We keep getting asked by music shops and teachers for a decent first kalimba, a thumb piano that an adult beginner can hold in both hands and play the same evening. I'd like us to make our own, about 3,000 a year. It should cover two full octaves of G major, from 196 to 784 Hz, with simple chords lying under one thumb. Players also like to make a held note waver with the fingers that hold the instrument, so please allow for that. Nothing electric.

People press with anything from 2 to 8 N, and I want every note clean over that whole range. A tine mustn't creep if someone pushes it lengthwise with 10 N, yet we or the owner must be able to retune it by a semitone either way without undoing anything. It has to fit our padded pouch, 240 x 170 x 60 mm inside, and weigh under 500 g so that wrists don't tire. It will live in ordinary homes, damp in summer and dry with the heating on, and get sweaty thumbs all over it.

You know the shop: we're instrument makers, mostly wood with a little metalwork. Our dried boards are 170 mm wide at most and I don't want panels jointed up from strips. There's no money for press tools made for a single part, and two people do all the assembly and tuning by hand. Total cost has to stay under 35 euros, labour included, or the shops can't sell it at a beginner's price.

# The design

## What two octaves and two thumbs ask for

Two octaves of G major, both ends included, make 15 notes. The hardest cases are:

- an 8 N pluck on the longest tine
- a 10 N push along any tine
- the permanent clamp force, which acts for years
- wood that changes by perhaps 3% in moisture, or about 0.6% across the grain: 0.9 mm over a 149 mm panel

## Choosing the body, the scale and the clamp

| Choice | Option | At the brief's limits | Result |
|---|---|---|---|
| Body | Solid board | 500 g less 80 g of steel allows 23 mm of teak over this outline | No enclosed air for the fingers to act on |
| | Hollowed block with a lid | About 0.67 litres of hardwood cut to chips per box | Loses on cost |
| | Glued box | About 420 g | Chosen |
| Scale | Equal lengths, different thicknesses | 4:1 in thickness is 64:1 in stiffness | Uneven under the thumb |
| | One strip, different lengths | About 2.2:1 in length | Chosen |
| Clamp | One screw per tine | 45,000 screws a year | Loses on labour |
| | Loose crossbar, screwed down | Pressure depends on how hard each screw is turned | Needs setting by hand |
| | Fixed bracket with a window per tine | Pressure follows from the heights | Chosen |

The box is 210 mm long, 149 mm wide at the foot and 40 mm deep. It tapers 4° a side to 120 mm at the head, which takes the 114 mm bars under the tines.

## Fifteen notes from one strip

All tines are 4.5 x 0.9 mm spring steel on 7.3 mm centres. A rigidly held steel blade this thick rings at 0.745/L² Hz, with L in metres. The span behind the bridge gives a little and acts like 5 to 6 mm of extra blade. G3 therefore rings over 55.9 mm (0.745/0.0616² = 196 Hz) and G5 over 25.8 mm (0.745/0.0308² = 785 Hz). Whole tines are 73 to 103 mm long.

The longest sits in the middle and the scale alternates left and right. Apart from the middle pair, G3 and A3, neighbours are then thirds apart, and one thumb sliding over three of them plays a chord.

## Letting the heights set the pressure

Each tine is made straight. It lies on a backstop near the head and on a steel rod 41 mm in front. Between them, the upper edge of its window holds it 1.46 mm below its straight line.

- **Force:** 3EI·L·δ/(a²b²), with EI = 56,300 N·mm² and arms of 14 and 26 mm, gives 74 N at the window, 48 N on the backstop and 26 N on the rod.
- **Grip:** (74 + 48 + 26) x 0.15 friction = 22 N.
- **Stress:** 48 N x 14.1 mm / 0.61 mm³ = 1,110 MPa, a strain of 0.54%. The strip takes a set at about 0.7%.

The bow also lifts the blades by 5.5°, so the tips rest 7.5 to 10.4 mm above the soundboard. Tapping a tine along its supports tunes it. On G3 a semitone is 2.9% of 61.6 mm, or 1.8 mm, and every tine has 2.3 mm each way.

## Keeping 1,110 N out of the sounding wood

Fifteen tines pull the bracket up with 15 x 74 = 1,110 N. Screws biting only into the 6 mm soundboard would have a third of the thread that a block below can give. So five screws pass through the board into an anchor block and enter it by 17.8 mm.

The middle screw carries 74 x 25/7.3 = 253 N. The bracket pries on its rear edge, which raises this to 253 x 8.3/3.9 = 540 N. The thread should hold about π x 3.5 x 15 x 12 MPa = 1,980 N briefly, and about 0.6 of that, 1,190 N, for years.

The block's front is bevelled, so it stops bearing on the board 26 mm behind the rod and leaves the wood under the bridge free. That wood still carries 15 x 26 = 390 N from the rod; its sag over the years has to be worked out. The block is glued to the head wall, grain along grain, and lies dry against the soundboard. The board's 4.5 mm holes leave 0.5 mm around each screw for shrinkage.

## Air that the fingers can change

The box holds about 0.61 litres. With the 32 mm sound hole its air resonates near 340 Hz, inside the instrument's range. Two 8 mm holes in the back raise that to about 400 Hz when open. Covering and uncovering them should make the note waver.

## Pieces, materials and processes

At 3,000 a year without press tools, strip stock, router programs and laser cutting suit best.

| Piece | Material | Process | What it asks of the shape |
|---|---|---|---|
| Soundboard, back | Teak, 6 and 5 mm | Routed and drilled, oiled | Grain lengthwise, one board wide, cuts from one face |
| Side walls | Teak, 8 mm | Sawn, corners rounded, ends rebated | One shape for left and right |
| Head and foot walls | Teak, 8 mm | Planed strip, cut to length | Plain square ends |
| Anchor block | Teak, 23 x 22 mm | Bevelled strip, sawn, drilled in a jig | Screws across the grain |
| Backstop, bridge bar | Teak | Strip, finished on the router | Cutter radii |
| Bridge rod | Mild steel S235, 3 mm | Drawn wire, cut, chamfered, nickel plated | Stock diameter |
| Bracket | Steel S355, 1.2 mm | Laser cut, bent twice, drilled, tumbled, nickel plated | Windows two thicknesses from the bends |
| Tines | Spring steel | Cut from tempered strip, tips formed, tumbled, plated, baked | One section, only the length differs |

The only bought parts are five 3.5 x 25 mm pan head tapping screws.

## From flat bench to first note

1. Glue the anchor block to the head wall, both upside down on a flat bench so that their tops are flush.
2. Glue the walls on the back, then the soundboard on the walls, with no glue on the block.
3. Screw down the bracket.
4. Lay the backstop behind it and the bridge bar with its rod in front, placed by a fence and two spacers.
5. Push each tine in tail first, over the rod, through its window and up the backstop's 30° slope. This takes about 60 N. The tines then hold both bars without glue.
6. Tune, let it settle and retune.

## Check against the brief

| Target | Verdict |
|---|---|
| 196 to 784 Hz, G major | Met by the sums; B4 may start about 5 cents sharp, and hand tuning takes that out |
| Chords under one thumb | Met |
| Wavering tone | Air resonance moves between about 340 and 400 Hz; the effect by ear is to be tested |
| Clean from 2 to 8 N | **Missed.** G3 touches the soundboard at about 7 N, and may lift off the rod on the rebound from about 5.5 N (estimate, to be tested). Even the shortest tines are not shown to be safe at 8 N. Before release, all fifteen need a thicker strip, longer for the same note, which bends less and takes more preload, with support heights, a stronger bracket and more hold for its screws to suit; the short tines will feel stiffer, and all will be harder to push in. A trial set must then play clean at 8 N. The model still has the 0.9 mm strip, with the lengths, support heights, bracket and screws that go with it |
| No creep at 10 N | Met, about 22 N |
| Semitone either way, nothing undone | Met, 2.3 mm against 1.8 mm |
| Pouch 240 x 170 x 60 mm | Met, 210 x 149 x 52 mm over the tines |
| Under 500 g | Met: 520 cm³ of teak at 0.65 g/cm³ plus 80 g of steel is about 420 g |
| Damp and dry rooms, sweat | To be tested; the steel is plated and the wood oiled. Nickel release to the thumbs must be measured against the EU limit |
| Boards up to 170 mm | Met, 149 mm |
| No press tools for single parts, hand assembly | Tools: met, with laser cutting and plain bends. Assembly: not shown for two people and 3,000 a year until a trial batch is timed |
| Under 35 euros | Not costed; materials, plating and labour must be priced before release. Served by one strip for all tines, the laser-cut bracket, five screws and unglued bars |

Weak spots still open:

- **Preload.** More would keep G3 on the rod but overstrain the steel. A hard pluck on G3 already reaches about 0.64%, and a clamp 0.2 mm tight adds 0.07%. A long tine may then settle slightly before its final tuning. The thicker strip's support heights must keep the sum below 0.7%.
- **Feel.** A 1 mm press takes about 0.7 N on G3 and over 5 N on G5; beginners must try it.
- **Bracket.** I estimate about 310 MPa at the hole edges against a yield of 355 MPa, to be tested. A clamp 0.2 mm tight makes it 310 x 1.66/1.46 = 352 MPa, so the sheet must be thicker.
- **End walls.** They are glued across the grain of both plates, so a very dry room could open a joint; glued boxes need a dry-room trial first.
- **Anchor block.** The outer screws stand only 6 mm from its ends, so a pilot hole drilled off line could let the wood split. The stronger bracket must bring them further in.

design.py (build123d, millimetres) builds the pieces and their assembly, and ends with product, the parts list, where each made piece names the folder of its shop programs. Its other words: bodies: what moves as one, the first standing still; joins: how the copies of a body hold; joints: a tree, each at 0 in the pose drawn; holds_by: the pair that keeps a setting, or hand, or load; order: each copy with the way it comes from, and how far; show: about six seconds of the product at work; limbs: a latch, tab or flap that bends as part of its piece; yearly: how many are made in a year; spec: the ratings, loads, sizes and flows of such a product.

FILE: design.py
"""Box kalimba: fifteen steel tines, two octaves of G major, on a tapered hardwood box."""

from math import cos, radians, sqrt, tan

from build123d import *


# Box: its head is at y = 0, its foot toward -y
LENGTH, FOOT_W, HEIGHT = 210, 149, 40
TAPER = 4  # degrees a side
CORNER_R, EDGE_R = 3, 2
BOARD_T = 6
SOUND_D, SOUND_Y, SOUND_CHAMFER = 32, -121, 0.5
BACK_T, WALL_T = 5, 8
LIP = 5  # what the rebate for an end wall leaves of a side wall
VIBRATO_D, VIBRATO_X, VIBRATO_Y = 8, 35, -140  # finger holes in the back
BLOCK_L, BLOCK_H = 23, 22  # anchor block: a batten on the head wall that the screws draw up against the soundboard
BLOCK_GAP = 0.2  # clearance at each end, so that the block seats on the head wall and not in the taper
BEVEL = 6  # frees the soundboard from the bracket's web onward
WALL_H = HEIGHT - BOARD_T - BACK_T
HEAD_W = FOOT_W - 2 * LENGTH * tan(radians(TAPER))
MID_W = (HEAD_W + FOOT_W) / 2
SIDE_L = LENGTH / cos(radians(TAPER))
HEAD_WALL_L, FOOT_WALL_L = HEAD_W - 2 * LIP, FOOT_W - 2 * LIP
BLOCK_Y = -WALL_T - BLOCK_L / 2
BLOCK_W = HEAD_W - 2 * BLOCK_Y * tan(radians(TAPER)) - 2 * WALL_T / cos(radians(TAPER)) - 2 * BLOCK_GAP
VIBRATO_HOLES = [(-VIBRATO_X, VIBRATO_Y), (VIBRATO_X, VIBRATO_Y)]

# Supports: heights are above the soundboard
BAR_L, BAR_EDGE_R = 114, 1
BACKSTOP_R, BACKSTOP_H, BACKSTOP_Y = 6, 7, -10
RAMP, NOSE_R = 30, 2  # the backstop's front is a slope with a rounded foot, which leads a tine's tail up to the crown
BRIDGE_W, BRIDGE_H, BRIDGE_Y = 10, 4.5, -51
GROOVE_DEPTH = 1
ROD_D, ROD_L, ROD_CHAMFER = 3, 113, 0.5
ROD_Z = BRIDGE_H - GROOVE_DEPTH + ROD_D / 2

# Tines from left to right: the note (s for sharp), and the length that rings beyond the rod when it is in tune
RING = {"Fs5": 26.65, "D5": 30.4, "B4": 33.5, "G4": 38.2, "E4": 42.0, "C4": 47.7, "A3": 52.5, "G3": 55.9,
        "B3": 49.3, "D4": 44.8, "Fs4": 39.4, "A4": 35.8, "C5": 32.5, "E5": 28.5, "G5": 25.8}
TINE_W, PITCH = 4.5, 7.3
TINE_T = 0.9  # gives 196 to 784 Hz at these lengths
BEHIND_ROD = 47.5  # the rest of a tine, before its length is rounded to a millimetre
TAIL_RISE, BLADE_RISE, BOW_R = 8, 5.5, 110  # the underside, as the window springs it 1.45 down between backstop and rod
PRELOAD = TAIL_RISE + BLADE_RISE  # a tine is made straight, so its whole bow is spring; the blade beyond the rod carries none
TIP_L, TIP_R, TIP_DROP = 5, 5, 15
TINE_X = {note: (i - len(RING) // 2) * PITCH for i, note in enumerate(RING)}
TAIL_WAY = Vector(0, 1, 0).rotate(Axis.X, TAIL_RISE)
TAIL_UP = Vector(0, 0, 1).rotate(Axis.X, TAIL_RISE)
BLADE_WAY = Vector(0, -1, 0).rotate(Axis.X, -BLADE_RISE)
BLADE_UP = Vector(0, 0, 1).rotate(Axis.X, -BLADE_RISE)
ON_BACKSTOP = Vector(0, BACKSTOP_Y, BACKSTOP_H - BACKSTOP_R) + TAIL_UP * BACKSTOP_R
ON_ROD = Vector(0, BRIDGE_Y, ROD_Z) + BLADE_UP * ROD_D / 2
BOW_CENTRE = Axis(ON_BACKSTOP + TAIL_UP * BOW_R, TAIL_WAY).intersect(Axis(ON_ROD + BLADE_UP * BOW_R, BLADE_WAY))
BOW_START = (ON_ROD - BOW_CENTRE).dot(BLADE_WAY)
BOW_ARC = radians(PRELOAD) * (BOW_R - TINE_T / 2)
TIP_ARC = radians(TIP_DROP) * (TIP_R + TINE_T / 2)

# Pressure bracket: a Z whose windows bear on the tines with their upper edges
BRACKET_L, BRACKET_Y = 112, -25.5
BRACKET_H = 10.9  # keeps the windows two thicknesses from the bend
SHEET_T, BEND_R = 1.2, 1
SOLE_W, FLANGE_W = 9.5, 5
FLANGE_CORNER_R, SOLE_CLIP = 2.5, 2
WINDOW_W, WINDOW_SILL = 5, 4.7
WINDOW_TOP = BOW_CENTRE.Z - sqrt((BOW_R - TINE_T) ** 2 - (BRACKET_Y + SHEET_T / 2 - BOW_CENTRE.Y) ** 2)
SCREW_X, SCREW_Y = (-47, -25, 0, 25, 47), -20.5
SCREW_D, SCREW_HEAD_D, SCREW_HEAD_H, SCREW_HEAD_R = 3.5, 6.6, 2.9, 1.5  # pan head tapping screw ST3.5
RECESS_L, RECESS_W, RECESS_DEPTH = 3.4, 0.9, 1.6  # cross recess
SCREW_L, POINT_L, POINT_D = 25, 2.8, 0.7
CLEAR_D, PILOT_D, PILOT_DEPTH = 4, 2.7, 19  # the screws' holes in bracket and block
BOARD_HOLE_D = 4.5  # leaves the soundboard room to slip in gluing and to shrink


def tine_length(note):
    return round(RING[note] + BEHIND_ROD)


def plate(thickness):
    """The box's outline as a board, rounded over along its upper edge."""
    with BuildPart() as board:
        with BuildSketch() as outline:
            Trapezoid(FOOT_W, LENGTH, 90 - TAPER, align=(Align.CENTER, Align.MAX))
            fillet(outline.vertices(), CORNER_R)
        extrude(amount=thickness)
        fillet(board.edges().group_by(Axis.Z)[-1], EDGE_R)
    return board.part


def make_soundboard():
    with BuildPart() as board:
        add(plate(BOARD_T))
        with Locations((0, SOUND_Y)):
            Hole(SOUND_D / 2)
        chamfer(board.faces().sort_by(Axis.Z)[-1].inner_wires().edges(), SOUND_CHAMFER)
        with Locations([(x, SCREW_Y) for x in SCREW_X]):
            Hole(BOARD_HOLE_D / 2)
    return board.part


def make_back():
    """Outer face up."""
    with BuildPart() as back:
        add(plate(BACK_T))
        with Locations(VIBRATO_HOLES):
            Hole(VIBRATO_D / 2)
    return back.part


def make_side_wall():
    """The right wall, about the middle of its outer face; turned over, it is the left one."""
    head, foot = Vector((HEAD_W - MID_W) / 2, LENGTH / 2), Vector((FOOT_W - MID_W) / 2, -LENGTH / 2)
    inward = Vector(-WALL_T / cos(radians(TAPER)), 0)
    with BuildPart() as wall:
        with BuildSketch(Plane.XY.rotated((0, 0, -TAPER))):
            Polygon(foot, head, head + inward, foot + inward, align=None)
            with Locations(head, foot), Locations((-LIP, 0)):
                Rectangle(WALL_T, 2 * WALL_T, align=(Align.MAX, Align.CENTER), mode=Mode.SUBTRACT)
        extrude(amount=WALL_H / 2, both=True)
        fillet(wall.edges().filter_by(Axis.Z).sort_by(Axis.X)[-2:], CORNER_R)
    return wall.part


def make_head_wall():
    with BuildPart() as wall:
        Box(HEAD_WALL_L, WALL_T, WALL_H)
    return wall.part


def make_foot_wall():
    with BuildPart() as wall:
        Box(FOOT_WALL_L, WALL_T, WALL_H)
    return wall.part


def make_anchor_block():
    with BuildPart() as block:
        with BuildSketch():
            Trapezoid(BLOCK_W + BLOCK_L * tan(radians(TAPER)), BLOCK_L, 90 - TAPER)
        extrude(amount=BLOCK_H)
        chamfer(block.edges().group_by(Axis.Z)[-1].sort_by(Axis.Y)[0], BEVEL)
        with Locations([(x, SCREW_Y - BLOCK_Y, BLOCK_H) for x in SCREW_X]):
            Hole(PILOT_D / 2, PILOT_DEPTH)
    return block.part


def make_backstop():
    with BuildPart() as bar:
        with BuildSketch(Plane.YZ) as section:
            with BuildLine():
                crown = CenterArc((0, BACKSTOP_H - BACKSTOP_R), BACKSTOP_R, 0, 90 + RAMP)
                ramp = PolarLine(crown @ 1, (BACKSTOP_R + (crown @ 1).X) / cos(radians(RAMP)), 180 + RAMP)
                Polyline(ramp @ 1, (-BACKSTOP_R, 0), (BACKSTOP_R, 0), crown @ 0)
            make_face()
            fillet(section.vertices().sort_by_distance(ramp @ 1)[0], NOSE_R)
        extrude(amount=BAR_L / 2, both=True)
        ends = bar.faces().filter_by(Axis.X).edges()
        fillet(ends - ends.group_by(Axis.Z)[0], BAR_EDGE_R)
    return bar.part


def make_bridge_bar():
    with BuildPart() as bar:
        with BuildSketch():
            Rectangle(BAR_L, BRIDGE_W)
        extrude(amount=BRIDGE_H)
        fillet(bar.edges().group_by(Axis.Z)[-1], BAR_EDGE_R)
        with BuildSketch(Plane.YZ), Locations((0, ROD_Z)):
            Circle(ROD_D / 2)
        extrude(amount=BAR_L / 2, both=True, mode=Mode.SUBTRACT)
    return bar.part


def make_bridge_rod():
    with BuildPart() as rod:
        with BuildSketch(Plane.YZ):
            Circle(ROD_D / 2)
        extrude(amount=ROD_L / 2, both=True)
        chamfer(rod.edges().filter_by(GeomType.CIRCLE), ROD_CHAMFER)
    return rod.part


def make_bracket():
    """About the middle of the web, with the sole on z = 0."""
    half = SHEET_T / 2
    with BuildPart() as bracket:
        with BuildSketch(Plane.YZ):
            with BuildLine():
                FilletPolyline((SOLE_W - half, half), (0, half), (0, BRACKET_H - half), (half - FLANGE_W, BRACKET_H - half),
                               radius=BEND_R + half)
            trace(line_width=SHEET_T)
        extrude(amount=BRACKET_L / 2, both=True)
        fillet(bracket.edges().filter_by(Axis.Z).group_by(Axis.Y)[0], FLANGE_CORNER_R)
        chamfer(bracket.edges().filter_by(Axis.Z).group_by(Axis.Y)[-1], SOLE_CLIP)
        with BuildSketch(Plane.XZ), Locations([(x, WINDOW_SILL) for x in TINE_X.values()]):
            Rectangle(WINDOW_W, WINDOW_TOP - WINDOW_SILL, align=(Align.CENTER, Align.MIN))
        extrude(amount=SHEET_T, both=True, mode=Mode.SUBTRACT)
        with Locations([(x, SCREW_Y - BRACKET_Y) for x in SCREW_X]):
            Hole(CLEAR_D / 2)
    return bracket.part


def make_tine(note):
    """As it sits in the clamp. The origin is where it bears on the rod; the blade points to -y."""
    with BuildPart() as tine:
        with BuildSketch(Plane.YZ):
            with BuildLine():
                blade = Line((TIP_L + TIP_ARC - RING[note], TINE_T / 2), (BOW_START, TINE_T / 2))
                bow = JernArc(blade @ 1, blade % 1, BOW_R - TINE_T / 2, PRELOAD)
                tail = PolarLine(bow @ 1, tine_length(note) - RING[note] - BOW_START - BOW_ARC - TINE_W / 2, direction=bow % 1)
                drop = JernArc(blade @ 0, -(blade % 0), TIP_R + TINE_T / 2, TIP_DROP)
                tip = PolarLine(drop @ 1, TIP_L - TINE_W / 2, direction=drop % 1)
            trace(line_width=TINE_T)
        extrude(amount=TINE_W / 2, both=True)
        for end in tail, tip:
            centre, normal = (Plane.YZ.from_local_coords(v) for v in (end @ 1, (end % 1).rotate(Axis.Z, 90)))
            with Locations(Plane(centre, x_dir=(1, 0, 0), z_dir=normal)):
                Cylinder(TINE_W / 2, TINE_T)
    return tine.part


def make_screw():
    with BuildPart() as screw:
        with BuildSketch(Plane.XZ) as half:
            Polygon((0, -SCREW_L), (POINT_D / 2, -SCREW_L), (SCREW_D / 2, POINT_L - SCREW_L), (SCREW_D / 2, 0),
                    (SCREW_HEAD_D / 2, 0), (SCREW_HEAD_D / 2, SCREW_HEAD_H), (0, SCREW_HEAD_H), align=None)
            fillet(half.vertices().group_by(Axis.Y)[-1].sort_by(Axis.X)[-1], SCREW_HEAD_R)
        revolve()
        with BuildSketch(Plane.XY.offset(SCREW_HEAD_H)):
            Rectangle(RECESS_L, RECESS_W)
            Rectangle(RECESS_W, RECESS_L)
        extrude(amount=-RECESS_DEPTH, mode=Mode.SUBTRACT)
    return screw.part


TINE_AT = {note: ON_ROD + (x, 0, HEIGHT) for note, x in TINE_X.items()}

if __name__ == "__main__":
    side_wall, screw = make_side_wall(), make_screw()
    wall_z = BACK_T + WALL_H / 2
    seat = {note: Location(at, (-BLADE_RISE, 0, 0)) for note, at in TINE_AT.items()}
    assembly = Compound(children=[
        Location((0, 0, BACK_T), (0, 180, 0)) * make_back(),  # Back-1
        Location((MID_W / 2, -LENGTH / 2, wall_z), (0, 0, TAPER)) * side_wall,  # Side wall-1
        Location((-MID_W / 2, -LENGTH / 2, wall_z), (0, 180, TAPER)) * side_wall,  # Side wall-2
        Location((0, -WALL_T / 2, wall_z)) * make_head_wall(),  # Head wall-1
        Location((0, WALL_T / 2 - LENGTH, wall_z)) * make_foot_wall(),  # Foot wall-1
        Location((0, BLOCK_Y, HEIGHT - BOARD_T - BLOCK_H)) * make_anchor_block(),  # Anchor block-1
        Location((0, 0, HEIGHT - BOARD_T)) * make_soundboard(),  # Soundboard-1
        Location((0, BRACKET_Y, HEIGHT)) * make_bracket(),  # Bracket-1
        *[Location((x, SCREW_Y, HEIGHT + SHEET_T)) * screw for x in SCREW_X],  # Screw
        Location((0, BACKSTOP_Y, HEIGHT)) * make_backstop(),  # Backstop-1
        Location((0, BRIDGE_Y, HEIGHT)) * make_bridge_bar(),  # Bridge bar-1
        Location((0, BRIDGE_Y, HEIGHT + ROD_Z)) * make_bridge_rod(),  # Bridge rod-1
        seat["Fs5"] * make_tine("Fs5"),  # Tine Fs5-1
        seat["D5"] * make_tine("D5"),  # Tine D5-1
        seat["B4"] * make_tine("B4"),  # Tine B4-1
        seat["G4"] * make_tine("G4"),  # Tine G4-1
        seat["E4"] * make_tine("E4"),  # Tine E4-1
        seat["C4"] * make_tine("C4"),  # Tine C4-1
        seat["A3"] * make_tine("A3"),  # Tine A3-1
        seat["G3"] * make_tine("G3"),  # Tine G3-1
        seat["B3"] * make_tine("B3"),  # Tine B3-1
        seat["D4"] * make_tine("D4"),  # Tine D4-1
        seat["Fs4"] * make_tine("Fs4"),  # Tine Fs4-1
        seat["A4"] * make_tine("A4"),  # Tine A4-1
        seat["C5"] * make_tine("C5"),  # Tine C5-1
        seat["E5"] * make_tine("E5"),  # Tine E5-1
        seat["G5"] * make_tine("G5"),  # Tine G5-1
    ])

WOOD = {"material": "teak", "finish": "teak"}
TINES = [f"Tine {note}-1" for note in RING]
SIDES, ENDS = ["Side wall-1", "Side wall-2"], ["Head wall-1", "Foot wall-1"]
PLUCK = {note: round(0.1 * ring, 1) for note, ring in RING.items()}  # degrees of a hard pluck: 1.2 to 5.5 mm at the tip, with 6 to 4 N
TUNING_CENTRE = Axis(ON_BACKSTOP, TAIL_UP).intersect(Axis(ON_ROD, BLADE_UP))
TUNING = 0.8  # degrees that a tine is tapped along its supports: 2.3 mm, over a semitone
CLAMP_N = 74  # each tine's spring force on the bracket: 48 N of it bear on the backstop and 26 on the rod, where a hard pluck takes off 18
MELODY = [["G3"], ["B3"], ["D4"], ["A3", "C4", "E4"], ["Fs4", "A4", "C5"], ["G4", "B4", "D5"], ["E5"], ["Fs5"], ["G3", "G5"]]

product = {
    "name": "Box kalimba, 15 notes",
    "yearly": 3000,
    "pieces": {
        "Soundboard": {"folder": "soundboard", **WOOD},
        "Back": {"folder": "back", **WOOD},
        "Side wall": {"folder": "side_wall", **WOOD},
        "Head wall": {"folder": "head_wall", **WOOD},
        "Foot wall": {"folder": "foot_wall", **WOOD},
        "Anchor block": {"folder": "anchor_block", **WOOD},
        "Backstop": {"folder": "backstop", **WOOD},
        "Bridge bar": {"folder": "bridge_bar", **WOOD},
        "Bridge rod": {"folder": "bridge_rod", "material": "mild steel S235", "finish": "nickel"},
        "Bracket": {"folder": "bracket", "material": "structural steel S355", "finish": "nickel"},
        **{f"Tine {note}": {"folder": f"tine_{note.lower()}", "material": "spring steel", "finish": "nickel"} for note in RING},
        "Screw": {"bought": f"TAPPING {SCREW_D}x{SCREW_L}", "finish": "zinc steel"},
    },
    # Backstop, bridge bar and rod have no join: the tines press them down. They count as part of the box
    "bodies": {"box": [], **{f"tine {note}": [f"Tine {note}-1"] for note in RING}},
    "joins": [
        *[[wall, board, "glue"] for wall in SIDES + ENDS for board in ("Back-1", "Soundboard-1")],
        *[[end, side, "glue"] for end in ENDS for side in SIDES],
        ["Anchor block-1", "Head wall-1", "glue"],  # along the grain of both; it lies dry across the soundboard's grain
    ],
    "joints": [{"name": f"tune {note}", "type": "hinge", "on": "box", "moves": f"tine {note}", "at": TUNING_CENTRE + (x, 0, HEIGHT),
                "axis": [1, 0, 0], "range": [-TUNING, TUNING], "holds_by": [f"Tine {note}-1", "Bracket-1"]}
               for note, x in TINE_X.items()],
    "limbs": [{"name": f"pluck {note}", "of": f"Tine {note}-1", "box": [[-TINE_W, -ring - 1, -TIP_L], [TINE_W, 0, TIP_L]],
               "at": TINE_AT[note] + BLADE_UP * TINE_T / 2, "axis": [1, 0, 0], "range": [-PLUCK[note], PLUCK[note]]}
              for note, ring in RING.items()],
    "order": [
        {"put": ["Back-1"]},
        {"put": SIDES, "from": [0, 0, 1], "travel": HEIGHT},
        {"put": ["Foot wall-1"], "from": [0, 0, 1], "travel": HEIGHT},
        # Block and head wall are glued upside down on a flat bench, so that their tops are flush
        {"group": "head", "steps": [{"put": ["Head wall-1"]}, {"put": ["Anchor block-1"], "from": [0, -1, 0], "travel": 10}]},
        {"put": ["@head"], "from": [0, 0, 1], "travel": HEIGHT},
        {"put": ["Soundboard-1"], "from": [0, 0, 1], "travel": HEIGHT},
        {"put": ["Bracket-1"], "from": [0, 0, 1], "travel": HEIGHT},
        {"put": [f"Screw-{i + 1}" for i in range(len(SCREW_X))], "from": [0, 0, 1], "travel": HEIGHT},
        # Both bars go on unloaded; a fence at the head and two spacers off the bracket place them until the tines hold them
        {"put": ["Backstop-1", "Bridge bar-1"], "from": [0, 0, 1], "travel": HEIGHT},
        {"put": ["Bridge rod-1"], "from": [0, 0, 1], "travel": HEIGHT},
        # One by one, straight and tail first, over the rod and through the window; a push of 60 N up the backstop's slope bows each
        {"put": TINES, "path": [[0, -30, 1.5], [0, 0, HEIGHT]]},
    ],
    "show": [
        *[{"move": {"tune G3": angle}, "seconds": 0.3} for angle in (TUNING, -TUNING, 0)],
        *[{"move": {f"pluck {note}": swing * PLUCK[note] for note in chord}, "seconds": seconds}
          for chord in MELODY for swing, seconds in ((1, 0.3), (-0.7, 0.1), (0.3, 0.1), (0, 0.1))],
    ],
    "spec": {"size": [FOOT_W, LENGTH, None], "grams": 450,
             "loads": [{"on": "Bracket-1", "newtons": CLAMP_N * len(RING), "way": [0, 0, 1], "at": [0, BRACKET_Y, HEIGHT + WINDOW_TOP]}]},
}
